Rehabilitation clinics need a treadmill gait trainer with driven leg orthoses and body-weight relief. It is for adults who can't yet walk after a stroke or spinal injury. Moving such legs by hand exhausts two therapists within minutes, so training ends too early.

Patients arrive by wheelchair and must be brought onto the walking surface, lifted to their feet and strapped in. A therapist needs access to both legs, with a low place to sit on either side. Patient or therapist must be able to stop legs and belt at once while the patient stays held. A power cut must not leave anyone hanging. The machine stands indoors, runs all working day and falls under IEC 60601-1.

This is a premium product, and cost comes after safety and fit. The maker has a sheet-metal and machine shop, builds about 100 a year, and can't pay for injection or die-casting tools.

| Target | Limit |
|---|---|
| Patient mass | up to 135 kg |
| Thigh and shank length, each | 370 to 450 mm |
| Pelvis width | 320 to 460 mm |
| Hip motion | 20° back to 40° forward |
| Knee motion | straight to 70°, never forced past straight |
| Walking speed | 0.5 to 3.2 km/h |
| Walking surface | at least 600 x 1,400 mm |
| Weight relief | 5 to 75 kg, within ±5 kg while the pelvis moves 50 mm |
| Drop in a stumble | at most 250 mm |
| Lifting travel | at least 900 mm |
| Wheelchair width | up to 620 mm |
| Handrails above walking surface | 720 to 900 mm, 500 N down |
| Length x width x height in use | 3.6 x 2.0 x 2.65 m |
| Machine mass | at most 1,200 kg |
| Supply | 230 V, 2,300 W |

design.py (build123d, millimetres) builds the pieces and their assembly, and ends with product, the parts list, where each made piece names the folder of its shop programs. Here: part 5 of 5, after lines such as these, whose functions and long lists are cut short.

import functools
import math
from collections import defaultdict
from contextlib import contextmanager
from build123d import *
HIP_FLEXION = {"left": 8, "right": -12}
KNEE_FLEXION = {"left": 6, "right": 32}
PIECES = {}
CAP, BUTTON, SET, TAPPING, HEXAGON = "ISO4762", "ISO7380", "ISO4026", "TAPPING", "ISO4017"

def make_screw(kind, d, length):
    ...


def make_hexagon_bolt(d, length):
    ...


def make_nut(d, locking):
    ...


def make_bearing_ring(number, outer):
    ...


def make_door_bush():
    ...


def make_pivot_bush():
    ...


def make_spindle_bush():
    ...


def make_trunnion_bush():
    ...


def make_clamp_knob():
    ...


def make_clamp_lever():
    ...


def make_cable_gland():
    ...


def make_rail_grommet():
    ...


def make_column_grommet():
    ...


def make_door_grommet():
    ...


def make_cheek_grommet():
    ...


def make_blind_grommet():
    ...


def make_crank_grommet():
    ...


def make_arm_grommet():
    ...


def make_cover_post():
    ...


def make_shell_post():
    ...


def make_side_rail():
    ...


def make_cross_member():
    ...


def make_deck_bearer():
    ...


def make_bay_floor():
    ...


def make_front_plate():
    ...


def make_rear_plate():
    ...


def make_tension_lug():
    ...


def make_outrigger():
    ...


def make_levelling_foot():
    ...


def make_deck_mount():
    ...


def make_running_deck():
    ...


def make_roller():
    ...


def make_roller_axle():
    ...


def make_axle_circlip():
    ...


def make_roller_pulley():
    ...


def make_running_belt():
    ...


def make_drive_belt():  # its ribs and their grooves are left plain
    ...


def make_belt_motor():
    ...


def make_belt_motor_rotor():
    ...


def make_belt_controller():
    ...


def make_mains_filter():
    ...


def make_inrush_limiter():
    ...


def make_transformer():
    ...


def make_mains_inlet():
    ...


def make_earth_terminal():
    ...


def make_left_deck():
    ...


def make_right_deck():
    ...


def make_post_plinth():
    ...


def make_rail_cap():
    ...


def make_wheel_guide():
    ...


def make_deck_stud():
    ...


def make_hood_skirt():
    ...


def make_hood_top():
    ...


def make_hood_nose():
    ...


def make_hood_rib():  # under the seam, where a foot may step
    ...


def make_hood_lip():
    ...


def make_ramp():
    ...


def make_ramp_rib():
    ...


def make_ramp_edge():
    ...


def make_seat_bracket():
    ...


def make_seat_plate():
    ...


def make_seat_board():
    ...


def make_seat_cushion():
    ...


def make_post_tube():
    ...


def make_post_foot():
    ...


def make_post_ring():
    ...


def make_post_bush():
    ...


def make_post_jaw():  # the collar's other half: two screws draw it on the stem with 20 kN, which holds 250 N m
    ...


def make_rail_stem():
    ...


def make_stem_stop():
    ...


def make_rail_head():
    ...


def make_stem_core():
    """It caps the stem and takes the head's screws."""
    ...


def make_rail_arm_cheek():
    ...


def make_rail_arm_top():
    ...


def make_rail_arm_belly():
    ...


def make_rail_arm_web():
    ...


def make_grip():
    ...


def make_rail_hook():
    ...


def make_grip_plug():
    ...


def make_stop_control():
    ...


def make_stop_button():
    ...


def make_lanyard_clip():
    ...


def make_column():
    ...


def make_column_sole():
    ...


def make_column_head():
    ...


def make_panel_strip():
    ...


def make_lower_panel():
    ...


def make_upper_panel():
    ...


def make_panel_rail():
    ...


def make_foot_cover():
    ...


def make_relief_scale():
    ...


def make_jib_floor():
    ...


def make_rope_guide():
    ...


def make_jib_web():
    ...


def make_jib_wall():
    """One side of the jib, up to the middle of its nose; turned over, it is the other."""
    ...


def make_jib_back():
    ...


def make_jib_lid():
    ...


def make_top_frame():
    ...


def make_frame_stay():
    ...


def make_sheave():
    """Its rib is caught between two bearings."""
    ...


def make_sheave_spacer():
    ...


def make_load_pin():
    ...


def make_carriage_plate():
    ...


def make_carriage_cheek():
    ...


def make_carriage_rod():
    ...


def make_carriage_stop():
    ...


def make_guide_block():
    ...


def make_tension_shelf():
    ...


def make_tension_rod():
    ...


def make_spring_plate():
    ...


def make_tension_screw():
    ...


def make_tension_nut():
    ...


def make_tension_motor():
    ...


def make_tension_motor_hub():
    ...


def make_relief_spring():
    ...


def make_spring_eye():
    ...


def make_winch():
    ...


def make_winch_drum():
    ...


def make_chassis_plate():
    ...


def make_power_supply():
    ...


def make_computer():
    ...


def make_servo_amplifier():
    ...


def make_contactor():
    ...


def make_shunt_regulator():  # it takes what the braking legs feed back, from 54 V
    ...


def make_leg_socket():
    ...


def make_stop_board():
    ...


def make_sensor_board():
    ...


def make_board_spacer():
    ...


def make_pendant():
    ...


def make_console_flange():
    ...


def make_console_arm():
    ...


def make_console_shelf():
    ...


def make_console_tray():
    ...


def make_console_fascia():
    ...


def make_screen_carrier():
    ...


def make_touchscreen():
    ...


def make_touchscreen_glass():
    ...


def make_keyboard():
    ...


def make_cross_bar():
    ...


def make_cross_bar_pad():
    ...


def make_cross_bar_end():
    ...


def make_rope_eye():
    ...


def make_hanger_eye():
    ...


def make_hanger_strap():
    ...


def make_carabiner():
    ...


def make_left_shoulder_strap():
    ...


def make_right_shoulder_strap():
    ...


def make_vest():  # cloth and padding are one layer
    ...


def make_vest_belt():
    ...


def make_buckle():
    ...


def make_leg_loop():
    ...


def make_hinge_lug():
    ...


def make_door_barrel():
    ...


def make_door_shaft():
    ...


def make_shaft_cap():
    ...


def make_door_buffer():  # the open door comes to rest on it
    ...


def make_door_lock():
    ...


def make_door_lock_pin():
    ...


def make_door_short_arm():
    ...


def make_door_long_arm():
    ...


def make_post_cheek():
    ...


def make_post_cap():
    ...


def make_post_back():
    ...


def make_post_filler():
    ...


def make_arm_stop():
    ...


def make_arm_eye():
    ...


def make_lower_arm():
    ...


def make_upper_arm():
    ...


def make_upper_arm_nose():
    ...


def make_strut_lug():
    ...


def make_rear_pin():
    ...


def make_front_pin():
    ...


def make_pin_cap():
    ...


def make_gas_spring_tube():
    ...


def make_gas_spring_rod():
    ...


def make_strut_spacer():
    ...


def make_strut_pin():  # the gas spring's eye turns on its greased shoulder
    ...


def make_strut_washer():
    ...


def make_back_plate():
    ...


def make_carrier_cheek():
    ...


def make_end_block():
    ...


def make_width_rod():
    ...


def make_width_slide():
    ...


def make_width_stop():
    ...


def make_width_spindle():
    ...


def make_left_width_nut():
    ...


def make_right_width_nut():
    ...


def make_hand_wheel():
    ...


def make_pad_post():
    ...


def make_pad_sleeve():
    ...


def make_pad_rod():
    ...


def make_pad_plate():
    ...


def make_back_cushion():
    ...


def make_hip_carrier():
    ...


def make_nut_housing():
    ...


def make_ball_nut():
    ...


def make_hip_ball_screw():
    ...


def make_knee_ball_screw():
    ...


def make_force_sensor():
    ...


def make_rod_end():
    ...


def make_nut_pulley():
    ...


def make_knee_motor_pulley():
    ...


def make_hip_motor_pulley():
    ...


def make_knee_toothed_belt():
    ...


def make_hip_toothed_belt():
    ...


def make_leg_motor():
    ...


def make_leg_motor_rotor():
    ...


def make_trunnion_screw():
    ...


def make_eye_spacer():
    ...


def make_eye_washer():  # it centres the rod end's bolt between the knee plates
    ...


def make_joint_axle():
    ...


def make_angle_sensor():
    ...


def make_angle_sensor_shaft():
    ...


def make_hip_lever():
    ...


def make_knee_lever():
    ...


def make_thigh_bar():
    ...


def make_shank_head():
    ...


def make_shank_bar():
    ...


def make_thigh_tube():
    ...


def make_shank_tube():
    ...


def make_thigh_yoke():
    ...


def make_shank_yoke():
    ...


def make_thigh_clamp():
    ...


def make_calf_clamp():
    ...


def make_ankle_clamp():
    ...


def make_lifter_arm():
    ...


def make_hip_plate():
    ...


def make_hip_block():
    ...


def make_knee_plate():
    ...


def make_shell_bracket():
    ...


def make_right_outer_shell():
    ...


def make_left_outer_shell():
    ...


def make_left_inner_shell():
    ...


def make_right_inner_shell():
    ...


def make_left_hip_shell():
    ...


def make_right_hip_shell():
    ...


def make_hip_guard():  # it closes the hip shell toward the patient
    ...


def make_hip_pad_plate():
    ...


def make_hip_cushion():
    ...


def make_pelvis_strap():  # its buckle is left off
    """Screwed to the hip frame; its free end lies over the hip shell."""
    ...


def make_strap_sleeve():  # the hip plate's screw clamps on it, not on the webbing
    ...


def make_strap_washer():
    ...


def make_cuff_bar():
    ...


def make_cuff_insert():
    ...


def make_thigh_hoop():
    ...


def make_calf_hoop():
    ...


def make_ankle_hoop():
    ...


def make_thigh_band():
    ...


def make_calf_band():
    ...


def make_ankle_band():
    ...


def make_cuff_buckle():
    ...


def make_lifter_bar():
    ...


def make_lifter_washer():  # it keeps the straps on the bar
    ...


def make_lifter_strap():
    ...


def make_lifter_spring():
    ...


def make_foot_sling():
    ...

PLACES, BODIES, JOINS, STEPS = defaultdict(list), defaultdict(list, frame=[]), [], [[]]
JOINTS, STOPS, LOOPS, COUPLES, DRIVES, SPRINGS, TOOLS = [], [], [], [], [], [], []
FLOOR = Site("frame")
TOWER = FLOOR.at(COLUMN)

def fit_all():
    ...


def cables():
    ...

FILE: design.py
def walk():
    cycle = [(8, 6), (-10, 8), (-12, 32), (12, 64), (30, 34), (24, 6)]
    show = []
    for k in range(1, 13):
        move = {"front roller": 300 * k, "lift": (0, 2, 3)[k % 3], "relief": (0, -9, -14)[k % 3]}
        for side, phase in (("left", 0), ("right", 3)):
            hip, knee = cycle[(k + phase) % 6]
            move |= {f"{side} hip": hip - HIP_FLEXION[side], f"{side} knee": knee - KNEE_FLEXION[side]}
        show.append({"move": move, "seconds": 0.4, "steady": True})
    return show + [{"move": {"winch drum": -140, "lift": 10, "spring tension": -30}, "seconds": 2}]


def placed(name, piece):
    return [place * piece for place in PLACES[name]]


if __name__ == "__main__":
    fit_all()
    assembly = Compound(children=[
        *placed("Side rail", make_side_rail()),  # Side rail
        *placed("Cross member", make_cross_member()),  # Cross member
        *placed("Bay floor", make_bay_floor()),  # Bay floor
        *placed("Front plate", make_front_plate()),  # Front plate
        *placed("Rear plate", make_rear_plate()),  # Rear plate
        *placed("Deck bearer", make_deck_bearer()),  # Deck bearer
        *placed("Tension lug", make_tension_lug()),  # Tension lug
        *placed("Outrigger", make_outrigger()),  # Outrigger
        *placed("Levelling foot", make_levelling_foot()),  # Levelling foot
        *placed("Deck mount", make_deck_mount()),  # Deck mount
        *placed("Running belt", make_running_belt()),  # Running belt
        *placed("Running deck", make_running_deck()),  # Running deck
        *placed("Roller", make_roller()),  # Roller
        *placed("Roller pulley", make_roller_pulley()),  # Roller pulley
        *placed("Roller axle", make_roller_axle()),  # Roller axle
        *placed("Axle circlip", make_axle_circlip()),  # Axle circlip
        *placed("Drive belt", make_drive_belt()),  # Drive belt
        *placed("Belt motor", make_belt_motor()),  # Belt motor
        *placed("Belt motor rotor", make_belt_motor_rotor()),  # Belt motor rotor
        *placed("Belt controller", make_belt_controller()),  # Belt controller
        *placed("Mains filter", make_mains_filter()),  # Mains filter
        *placed("Inrush limiter", make_inrush_limiter()),  # Inrush limiter
        *placed("Earth terminal", make_earth_terminal()),  # Earth terminal
        *placed("Rail grommet", make_rail_grommet()),  # Rail grommet
        *placed("Transformer", make_transformer()),  # Transformer
        *placed("Column sole", make_column_sole()),  # Column sole
        *placed("Column", make_column()),  # Column
        *placed("Panel strip", make_panel_strip()),  # Panel strip
        *placed("Column head", make_column_head()),  # Column head
        *placed("Hinge lug", make_hinge_lug()),  # Hinge lug
        *placed("Chassis plate", make_chassis_plate()),  # Chassis plate
        *placed("Power supply", make_power_supply()),  # Power supply

        *placed("Computer", make_computer()),  # Computer
        *placed("Servo amplifier", make_servo_amplifier()),  # Servo amplifier
        *placed("Contactor", make_contactor()),  # Contactor
        *placed("Shunt regulator", make_shunt_regulator()),  # Shunt regulator
        *placed("Board spacer", make_board_spacer()),  # Board spacer
        *placed("Stop board", make_stop_board()),  # Stop board
        *placed("Leg socket", make_leg_socket()),  # Leg socket
        *placed("Cable gland", make_cable_gland()),  # Cable gland
        *placed("Column grommet", make_column_grommet()),  # Column grommet
        *placed("Crank grommet", make_crank_grommet()),  # Crank grommet
        *placed("Tension shelf", make_tension_shelf()),  # Tension shelf
        *placed("Tension rod", make_tension_rod()),  # Tension rod
        *placed("Spring plate", make_spring_plate()),  # Spring plate
        *placed("Pivot bush", make_pivot_bush()),  # Pivot bush
        *placed("Tension nut", make_tension_nut()),  # Tension nut
        *placed("Tension screw", make_tension_screw()),  # Tension screw
        *placed("Spring eye", make_spring_eye()),  # Spring eye
        *placed("Tension motor", make_tension_motor()),  # Tension motor
        *placed("Tension motor hub", make_tension_motor_hub()),  # Tension motor hub
        *placed("Carriage plate", make_carriage_plate()),  # Carriage plate
        *placed("Carriage cheek", make_carriage_cheek()),  # Carriage cheek
        *placed("Carriage rod", make_carriage_rod()),  # Carriage rod
        *placed("Sheave", make_sheave()),  # Sheave
        *placed("Sheave spacer", make_sheave_spacer()),  # Sheave spacer
        *placed("Guide block", make_guide_block()),  # Guide block
        *placed("Carriage stop", make_carriage_stop()),  # Carriage stop
        *placed("Relief spring", make_relief_spring()),  # Relief spring
        *placed("Winch", make_winch()),  # Winch
        *placed("Winch drum", make_winch_drum()),  # Winch drum
        *placed("Jib floor", make_jib_floor()),  # Jib floor
        *placed("Jib web", make_jib_web()),  # Jib web
        *placed("Jib wall", make_jib_wall()),  # Jib wall
        *placed("Jib back", make_jib_back()),  # Jib back
        *placed("Frame stay", make_frame_stay()),  # Frame stay
        *placed("Top frame", make_top_frame()),  # Top frame
        *placed("Rope guide", make_rope_guide()),  # Rope guide
        *placed("Load pin", make_load_pin()),  # Load pin
        *placed("Jib lid", make_jib_lid()),  # Jib lid
        *placed("Left deck", make_left_deck()),  # Left deck
        *placed("Post plinth", make_post_plinth()),  # Post plinth
        *placed("Wheel guide", make_wheel_guide()),  # Wheel guide
        *placed("Rail cap", make_rail_cap()),  # Rail cap
        *placed("Deck stud", make_deck_stud()),  # Deck stud
        *placed("Right deck", make_right_deck()),  # Right deck
        *placed("Hood skirt", make_hood_skirt()),  # Hood skirt
        *placed("Hood nose", make_hood_nose()),  # Hood nose
        *placed("Hood top", make_hood_top()),  # Hood top
        *placed("Hood lip", make_hood_lip()),  # Hood lip
        *placed("Hood rib", make_hood_rib()),  # Hood rib
        *placed("Mains inlet", make_mains_inlet()),  # Mains inlet
        *placed("Seat bracket", make_seat_bracket()),  # Seat bracket
        *placed("Seat plate", make_seat_plate()),  # Seat plate
        *placed("Seat board", make_seat_board()),  # Seat board
        *placed("Seat cushion", make_seat_cushion()),  # Seat cushion
        *placed("Ramp", make_ramp()),  # Ramp
        *placed("Ramp rib", make_ramp_rib()),  # Ramp rib
        *placed("Ramp edge", make_ramp_edge()),  # Ramp edge
        *placed("Cover post", make_cover_post()),  # Cover post
        *placed("Foot cover", make_foot_cover()),  # Foot cover
        *placed("Lower panel", make_lower_panel()),  # Lower panel
        *placed("Panel rail", make_panel_rail()),  # Panel rail
        *placed("Upper panel", make_upper_panel()),  # Upper panel
        *placed("Relief scale", make_relief_scale()),  # Relief scale
        *placed("Pendant", make_pendant()),  # Pendant
        *placed("Console flange", make_console_flange()),  # Console flange
        *placed("Console arm", make_console_arm()),  # Console arm
        *placed("Console shelf", make_console_shelf()),  # Console shelf
        *placed("Console tray", make_console_tray()),  # Console tray
        *placed("Console fascia", make_console_fascia()),  # Console fascia
        *placed("Keyboard", make_keyboard()),  # Keyboard
        *placed("Screen carrier", make_screen_carrier()),  # Screen carrier
        *placed("Touchscreen", make_touchscreen()),  # Touchscreen
        *placed("Touchscreen glass", make_touchscreen_glass()),  # Touchscreen glass
        *placed("Door buffer", make_door_buffer()),  # Door buffer
        *placed("Post cheek", make_post_cheek()),  # Post cheek
        *placed("Post filler", make_post_filler()),  # Post filler
        *placed("Post back", make_post_back()),  # Post back
        *placed("Post cap", make_post_cap()),  # Post cap
        *placed("Door long arm", make_door_long_arm()),  # Door long arm
        *placed("Door short arm", make_door_short_arm()),  # Door short arm
        *placed("Door barrel", make_door_barrel()),  # Door barrel
        *placed("Door bush", make_door_bush()),  # Door bush
        *placed("Door grommet", make_door_grommet()),  # Door grommet
        *placed("Blind grommet", make_blind_grommet()),  # Blind grommet
        *placed("Cheek grommet", make_cheek_grommet()),  # Cheek grommet
        *placed("Door shaft", make_door_shaft()),  # Door shaft
        *placed("Shaft cap", make_shaft_cap()),  # Shaft cap
        *placed("Door lock", make_door_lock()),  # Door lock
        *placed("Door lock pin", make_door_lock_pin()),  # Door lock pin
        *placed("Upper arm", make_upper_arm()),  # Upper arm
        *placed("Upper arm nose", make_upper_arm_nose()),  # Upper arm nose
        *placed("Arm eye", make_arm_eye()),  # Arm eye
        *placed("Rear pin", make_rear_pin()),  # Rear pin
        *placed("Pin cap", make_pin_cap()),  # Pin cap
        *placed("Lower arm", make_lower_arm()),  # Lower arm
        *placed("Strut lug", make_strut_lug()),  # Strut lug
        *placed("Arm grommet", make_arm_grommet()),  # Arm grommet
        *placed("Arm stop", make_arm_stop()),  # Arm stop
        *placed("Gas spring tube", make_gas_spring_tube()),  # Gas spring tube
        *placed("Gas spring rod", make_gas_spring_rod()),  # Gas spring rod
        *placed("Strut spacer", make_strut_spacer()),  # Strut spacer
        *placed("Strut washer", make_strut_washer()),  # Strut washer
        *placed("Strut pin", make_strut_pin()),  # Strut pin
        *placed("Back plate", make_back_plate()),  # Back plate
        *placed("Carrier cheek", make_carrier_cheek()),  # Carrier cheek
        *placed("Pad post", make_pad_post()),  # Pad post
        *placed("Pad sleeve", make_pad_sleeve()),  # Pad sleeve
        *placed("Width rod", make_width_rod()),  # Width rod
        *placed("Width stop", make_width_stop()),  # Width stop
        *placed("Width spindle", make_width_spindle()),  # Width spindle
        *placed("Width slide", make_width_slide()),  # Width slide
        *placed("Left width nut", make_left_width_nut()),  # Left width nut
        *placed("End block", make_end_block()),  # End block
        *placed("Spindle bush", make_spindle_bush()),  # Spindle bush
        *placed("Right width nut", make_right_width_nut()),  # Right width nut
        *placed("Hand wheel", make_hand_wheel()),  # Hand wheel
        *placed("Front pin", make_front_pin()),  # Front pin
        *placed("Pad rod", make_pad_rod()),  # Pad rod
        *placed("Pad plate", make_pad_plate()),  # Pad plate
        *placed("Back cushion", make_back_cushion()),  # Back cushion
        *placed("Clamp knob", make_clamp_knob()),  # Clamp knob
        *placed("Thigh tube", make_thigh_tube()),  # Thigh tube
        *placed("Thigh clamp", make_thigh_clamp()),  # Thigh clamp
        *placed("Thigh yoke", make_thigh_yoke()),  # Thigh yoke
        *placed("Shank tube", make_shank_tube()),  # Shank tube
        *placed("Shank head", make_shank_head()),  # Shank head
        *placed("Lifter arm", make_lifter_arm()),  # Lifter arm
        *placed("Calf clamp", make_calf_clamp()),  # Calf clamp
        *placed("Shank yoke", make_shank_yoke()),  # Shank yoke
        *placed("Knee lever", make_knee_lever()),  # Knee lever
        *placed("Joint axle", make_joint_axle()),  # Joint axle
        *placed("Nut housing", make_nut_housing()),  # Nut housing
        *placed("Ball nut", make_ball_nut()),  # Ball nut
        *placed("Knee ball screw", make_knee_ball_screw()),  # Knee ball screw
        *placed("Nut pulley", make_nut_pulley()),  # Nut pulley
        *placed("Leg motor", make_leg_motor()),  # Leg motor
        *placed("Leg motor rotor", make_leg_motor_rotor()),  # Leg motor rotor
        *placed("Knee motor pulley", make_knee_motor_pulley()),  # Knee motor pulley
        *placed("Knee toothed belt", make_knee_toothed_belt()),  # Knee toothed belt
        *placed("Force sensor", make_force_sensor()),  # Force sensor
        *placed("Rod end", make_rod_end()),  # Rod end
        *placed("Eye spacer", make_eye_spacer()),  # Eye spacer
        *placed("Eye washer", make_eye_washer()),  # Eye washer
        *placed("Knee plate", make_knee_plate()),  # Knee plate
        *placed("Trunnion bush", make_trunnion_bush()),  # Trunnion bush
        *placed("Sensor board", make_sensor_board()),  # Sensor board
        *placed("Trunnion screw", make_trunnion_screw()),  # Trunnion screw
        *placed("Angle sensor", make_angle_sensor()),  # Angle sensor
        *placed("Angle sensor shaft", make_angle_sensor_shaft()),  # Angle sensor shaft
        *placed("Shell bracket", make_shell_bracket()),  # Shell bracket
        *placed("Thigh bar", make_thigh_bar()),  # Thigh bar
        *placed("Hip lever", make_hip_lever()),  # Hip lever
        *placed("Hip ball screw", make_hip_ball_screw()),  # Hip ball screw
        *placed("Hip motor pulley", make_hip_motor_pulley()),  # Hip motor pulley
        *placed("Hip toothed belt", make_hip_toothed_belt()),  # Hip toothed belt
        *placed("Hip block", make_hip_block()),  # Hip block
        *placed("Hip plate", make_hip_plate()),  # Hip plate
        *placed("Hip carrier", make_hip_carrier()),  # Hip carrier
        *placed("Hip pad plate", make_hip_pad_plate()),  # Hip pad plate
        *placed("Hip cushion", make_hip_cushion()),  # Hip cushion
        *placed("Hip guard", make_hip_guard()),  # Hip guard
        *placed("Shell post", make_shell_post()),  # Shell post
        *placed("Left hip shell", make_left_hip_shell()),  # Left hip shell
        *placed("Pelvis strap", make_pelvis_strap()),  # Pelvis strap
        *placed("Strap sleeve", make_strap_sleeve()),  # Strap sleeve
        *placed("Strap washer", make_strap_washer()),  # Strap washer
        *placed("Left outer shell", make_left_outer_shell()),  # Left outer shell
        *placed("Left inner shell", make_left_inner_shell()),  # Left inner shell
        *placed("Shank bar", make_shank_bar()),  # Shank bar
        *placed("Ankle clamp", make_ankle_clamp()),  # Ankle clamp
        *placed("Cuff bar", make_cuff_bar()),  # Cuff bar
        *placed("Thigh hoop", make_thigh_hoop()),  # Thigh hoop
        *placed("Cuff insert", make_cuff_insert()),  # Cuff insert
        *placed("Cuff buckle", make_cuff_buckle()),  # Cuff buckle
        *placed("Thigh band", make_thigh_band()),  # Thigh band
        *placed("Calf hoop", make_calf_hoop()),  # Calf hoop
        *placed("Calf band", make_calf_band()),  # Calf band
        *placed("Ankle hoop", make_ankle_hoop()),  # Ankle hoop
        *placed("Ankle band", make_ankle_band()),  # Ankle band
        *placed("Lifter bar", make_lifter_bar()),  # Lifter bar
        *placed("Lifter spring", make_lifter_spring()),  # Lifter spring
        *placed("Lifter strap", make_lifter_strap()),  # Lifter strap
        *placed("Foot sling", make_foot_sling()),  # Foot sling
        *placed("Lifter washer", make_lifter_washer()),  # Lifter washer
        *placed("Right hip shell", make_right_hip_shell()),  # Right hip shell
        *placed("Right inner shell", make_right_inner_shell()),  # Right inner shell
        *placed("Right outer shell", make_right_outer_shell()),  # Right outer shell
        *placed("Cross bar", make_cross_bar()),  # Cross bar
        *placed("Cross bar pad", make_cross_bar_pad()),  # Cross bar pad
        *placed("Cross bar end", make_cross_bar_end()),  # Cross bar end
        *placed("Rope eye", make_rope_eye()),  # Rope eye
        *placed("Hanger eye", make_hanger_eye()),  # Hanger eye
        *placed("Vest", make_vest()),  # Vest
        *placed("Leg loop", make_leg_loop()),  # Leg loop
        *placed("Buckle", make_buckle()),  # Buckle
        *placed("Vest belt", make_vest_belt()),  # Vest belt
        *placed("Carabiner", make_carabiner()),  # Carabiner
        *placed("Hanger strap", make_hanger_strap()),  # Hanger strap
        *placed("Left shoulder strap", make_left_shoulder_strap()),  # Left shoulder strap
        *placed("Right shoulder strap", make_right_shoulder_strap()),  # Right shoulder strap
        *placed("Post tube", make_post_tube()),  # Post tube
        *placed("Post foot", make_post_foot()),  # Post foot
        *placed("Post ring", make_post_ring()),  # Post ring
        *placed("Rail stem", make_rail_stem()),  # Rail stem
        *placed("Stem stop", make_stem_stop()),  # Stem stop
        *placed("Post bush", make_post_bush()),  # Post bush
        *placed("Post jaw", make_post_jaw()),  # Post jaw
        *placed("Clamp lever", make_clamp_lever()),  # Clamp lever
        *placed("Rail head", make_rail_head()),  # Rail head
        *placed("Rail arm top", make_rail_arm_top()),  # Rail arm top
        *placed("Rail arm web", make_rail_arm_web()),  # Rail arm web
        *placed("Rail arm cheek", make_rail_arm_cheek()),  # Rail arm cheek
        *placed("Rail arm belly", make_rail_arm_belly()),  # Rail arm belly
        *placed("Stem core", make_stem_core()),  # Stem core
        *placed("Grip", make_grip()),  # Grip
        *placed("Grip plug", make_grip_plug()),  # Grip plug
        *placed("Rail hook", make_rail_hook()),  # Rail hook
        *placed("Stop control", make_stop_control()),  # Stop control
        *placed("Stop button", make_stop_button()),  # Stop button
        *placed("Lanyard clip", make_lanyard_clip()),  # Lanyard clip
        *placed("Bearing 6002 inner", make_bearing_ring("6002", False)),  # Bearing 6002 inner
        *placed("Bearing 6002 outer", make_bearing_ring("6002", True)),  # Bearing 6002 outer
        *placed("Bearing 6201 inner", make_bearing_ring("6201", False)),  # Bearing 6201 inner
        *placed("Bearing 6201 outer", make_bearing_ring("6201", True)),  # Bearing 6201 outer
        *placed("Bearing 6205 inner", make_bearing_ring("6205", False)),  # Bearing 6205 inner
        *placed("Bearing 6205 outer", make_bearing_ring("6205", True)),  # Bearing 6205 outer
        *placed("Bearing 7201 inner", make_bearing_ring("7201", False)),  # Bearing 7201 inner
        *placed("Bearing 7201 outer", make_bearing_ring("7201", True)),  # Bearing 7201 outer
        *placed("Bearing 71805 inner", make_bearing_ring("71805", False)),  # Bearing 71805 inner
        *placed("Bearing 71805 outer", make_bearing_ring("71805", True)),  # Bearing 71805 outer
        *placed("Button screw M3x10", make_screw(BUTTON, 3, 10)),  # Button screw M3x10
        *placed("Button screw M3x6", make_screw(BUTTON, 3, 6)),  # Button screw M3x6
        *placed("Button screw M4x10", make_screw(BUTTON, 4, 10)),  # Button screw M4x10
        *placed("Button screw M4x12", make_screw(BUTTON, 4, 12)),  # Button screw M4x12
        *placed("Button screw M4x6", make_screw(BUTTON, 4, 6)),  # Button screw M4x6
        *placed("Button screw M5x10", make_screw(BUTTON, 5, 10)),  # Button screw M5x10
        *placed("Button screw M5x12", make_screw(BUTTON, 5, 12)),  # Button screw M5x12
        *placed("Button screw M5x20", make_screw(BUTTON, 5, 20)),  # Button screw M5x20
        *placed("Button screw M6x12", make_screw(BUTTON, 6, 12)),  # Button screw M6x12
        *placed("Button screw M6x16", make_screw(BUTTON, 6, 16)),  # Button screw M6x16
        *placed("Button screw M6x25", make_screw(BUTTON, 6, 25)),  # Button screw M6x25
        *placed("Button screw M8x10", make_screw(BUTTON, 8, 10)),  # Button screw M8x10
        *placed("Button screw M8x16", make_screw(BUTTON, 8, 16)),  # Button screw M8x16
        *placed("Button screw M8x20", make_screw(BUTTON, 8, 20)),  # Button screw M8x20
        *placed("Button screw M8x25", make_screw(BUTTON, 8, 25)),  # Button screw M8x25
        *placed("Button screw M8x30", make_screw(BUTTON, 8, 30)),  # Button screw M8x30
        *placed("Button screw M8x35", make_screw(BUTTON, 8, 35)),  # Button screw M8x35
        *placed("Button screw M8x55", make_screw(BUTTON, 8, 55)),  # Button screw M8x55
        *placed("Cap screw M10x170", make_screw(CAP, 10, 170)),  # Cap screw M10x170
        *placed("Cap screw M10x20", make_screw(CAP, 10, 20)),  # Cap screw M10x20
        *placed("Cap screw M10x25", make_screw(CAP, 10, 25)),  # Cap screw M10x25
        *placed("Cap screw M10x30", make_screw(CAP, 10, 30)),  # Cap screw M10x30
        *placed("Cap screw M10x60", make_screw(CAP, 10, 60)),  # Cap screw M10x60
        *placed("Cap screw M12x30", make_screw(CAP, 12, 30)),  # Cap screw M12x30
        *placed("Cap screw M12x70", make_screw(CAP, 12, 70)),  # Cap screw M12x70
        *placed("Cap screw M16x40", make_screw(CAP, 16, 40)),  # Cap screw M16x40
        *placed("Cap screw M3x10", make_screw(CAP, 3, 10)),  # Cap screw M3x10
        *placed("Cap screw M3x6", make_screw(CAP, 3, 6)),  # Cap screw M3x6
        *placed("Cap screw M5x20", make_screw(CAP, 5, 20)),  # Cap screw M5x20
        *placed("Cap screw M5x25", make_screw(CAP, 5, 25)),  # Cap screw M5x25
        *placed("Cap screw M6x10", make_screw(CAP, 6, 10)),  # Cap screw M6x10
        *placed("Cap screw M6x12", make_screw(CAP, 6, 12)),  # Cap screw M6x12
        *placed("Cap screw M6x40", make_screw(CAP, 6, 40)),  # Cap screw M6x40
        *placed("Cap screw M8x100", make_screw(CAP, 8, 100)),  # Cap screw M8x100
        *placed("Cap screw M8x16", make_screw(CAP, 8, 16)),  # Cap screw M8x16
        *placed("Cap screw M8x20", make_screw(CAP, 8, 20)),  # Cap screw M8x20
        *placed("Cap screw M8x25", make_screw(CAP, 8, 25)),  # Cap screw M8x25
        *placed("Cap screw M8x30", make_screw(CAP, 8, 30)),  # Cap screw M8x30
        *placed("Cap screw M8x35", make_screw(CAP, 8, 35)),  # Cap screw M8x35
        *placed("Cap screw M8x40", make_screw(CAP, 8, 40)),  # Cap screw M8x40
        *placed("Hexagon bolt M10x110", make_hexagon_bolt(10, 110)),  # Hexagon bolt M10x110
        *placed("Hexagon bolt M10x130", make_hexagon_bolt(10, 130)),  # Hexagon bolt M10x130
        *placed("Lock nut M10", make_nut(10, True)),  # Lock nut M10
        *placed("Lock nut M12", make_nut(12, True)),  # Lock nut M12
        *placed("Lock nut M4", make_nut(4, True)),  # Lock nut M4
        *placed("Lock nut M6", make_nut(6, True)),  # Lock nut M6
        *placed("Lock nut M8", make_nut(8, True)),  # Lock nut M8
        *placed("Nut M10", make_nut(10, False)),  # Nut M10
        *placed("Nut M8", make_nut(8, False)),  # Nut M8
        *placed("Set screw M3x4", make_screw(SET, 3, 4)),  # Set screw M3x4
        *placed("Set screw M4x6", make_screw(SET, 4, 6)),  # Set screw M4x6
        *placed("Set screw M6x10", make_screw(SET, 6, 10)),  # Set screw M6x10
        *placed("Set screw M6x12", make_screw(SET, 6, 12)),  # Set screw M6x12
        *placed("Set screw M6x6", make_screw(SET, 6, 6)),  # Set screw M6x6
        *placed("Set screw M6x8", make_screw(SET, 6, 8)),  # Set screw M6x8
        *placed("Set screw M8x50", make_screw(SET, 8, 50)),  # Set screw M8x50
        *placed("Tapping screw 3.5x13", make_screw(TAPPING, 3.5, 13)),  # Tapping screw 3.5x13
        *placed("Tapping screw 3.5x19", make_screw(TAPPING, 3.5, 19)),  # Tapping screw 3.5x19
        *placed("Tapping screw 3.5x9.5", make_screw(TAPPING, 3.5, 9.5)),  # Tapping screw 3.5x9.5
    ])
    product = {
        "name": "Treadmill gait rehabilitation robot",
        "yearly": 100,
        "pieces": PIECES,
        "bodies": BODIES,
        "joins": JOINS,
        "joints": JOINTS,
        "stops": STOPS,
        "loops": LOOPS,
        "couples": COUPLES,
        "springs": SPRINGS,
        "drives": DRIVES,
        "tools": TOOLS,
        # 230 V 10 A: inlet with breaker, filter, inrush limiter, isolating transformer; from there the belt controller (180 V 12 A to the belt motor, speed sensor back; the computer sets and reads its speed by a CAN lead through the right rail) and the supply in the column. Earth goes to a stud of the bay floor, and by leads and studs of their own to the hood and the column.
        # 48 V 21 A: supply, contactor, shunt regulator, six servo amplifiers (10 A, 30 A peak): four leg motors (3 A, 17 A peak) with their encoders by the two leg cables, which plug in at the column and at each hip; the winch and the tension motor with brakes and limit switches by their own.
        # 24 V 5 A: supply, stop board, contactor coil, computer, touchscreen, pendant, sensor boards, load pin. Each sensor board makes 5 V for its force sensor and potentiometer and answers the computer by the leg cable; the load pin's amplifier goes to the computer.
        # Stop: the button's two channels, by the coiled lead, hold the stop board's two relays, which hold the contactor and the belt controller's safe stop input; the board's watchdog drops both relays when the computer's heartbeat, by a lead of its own, stays away. The brakes close without power.
        "cables": cables(),
        "order": STEPS[0],
        "show": walk(),
        "carries": [{"on": ["Running deck-1"], "newtons": 1350}, {"on": ["Cross bar-1"], "newtons": 1350}, {"on": ["Seat cushion-1"], "newtons": 1000}],
        "spec": {"size": [None, 3510, 2390], "grams": 1000000, "volts": 230, "watts": 2300},
    }
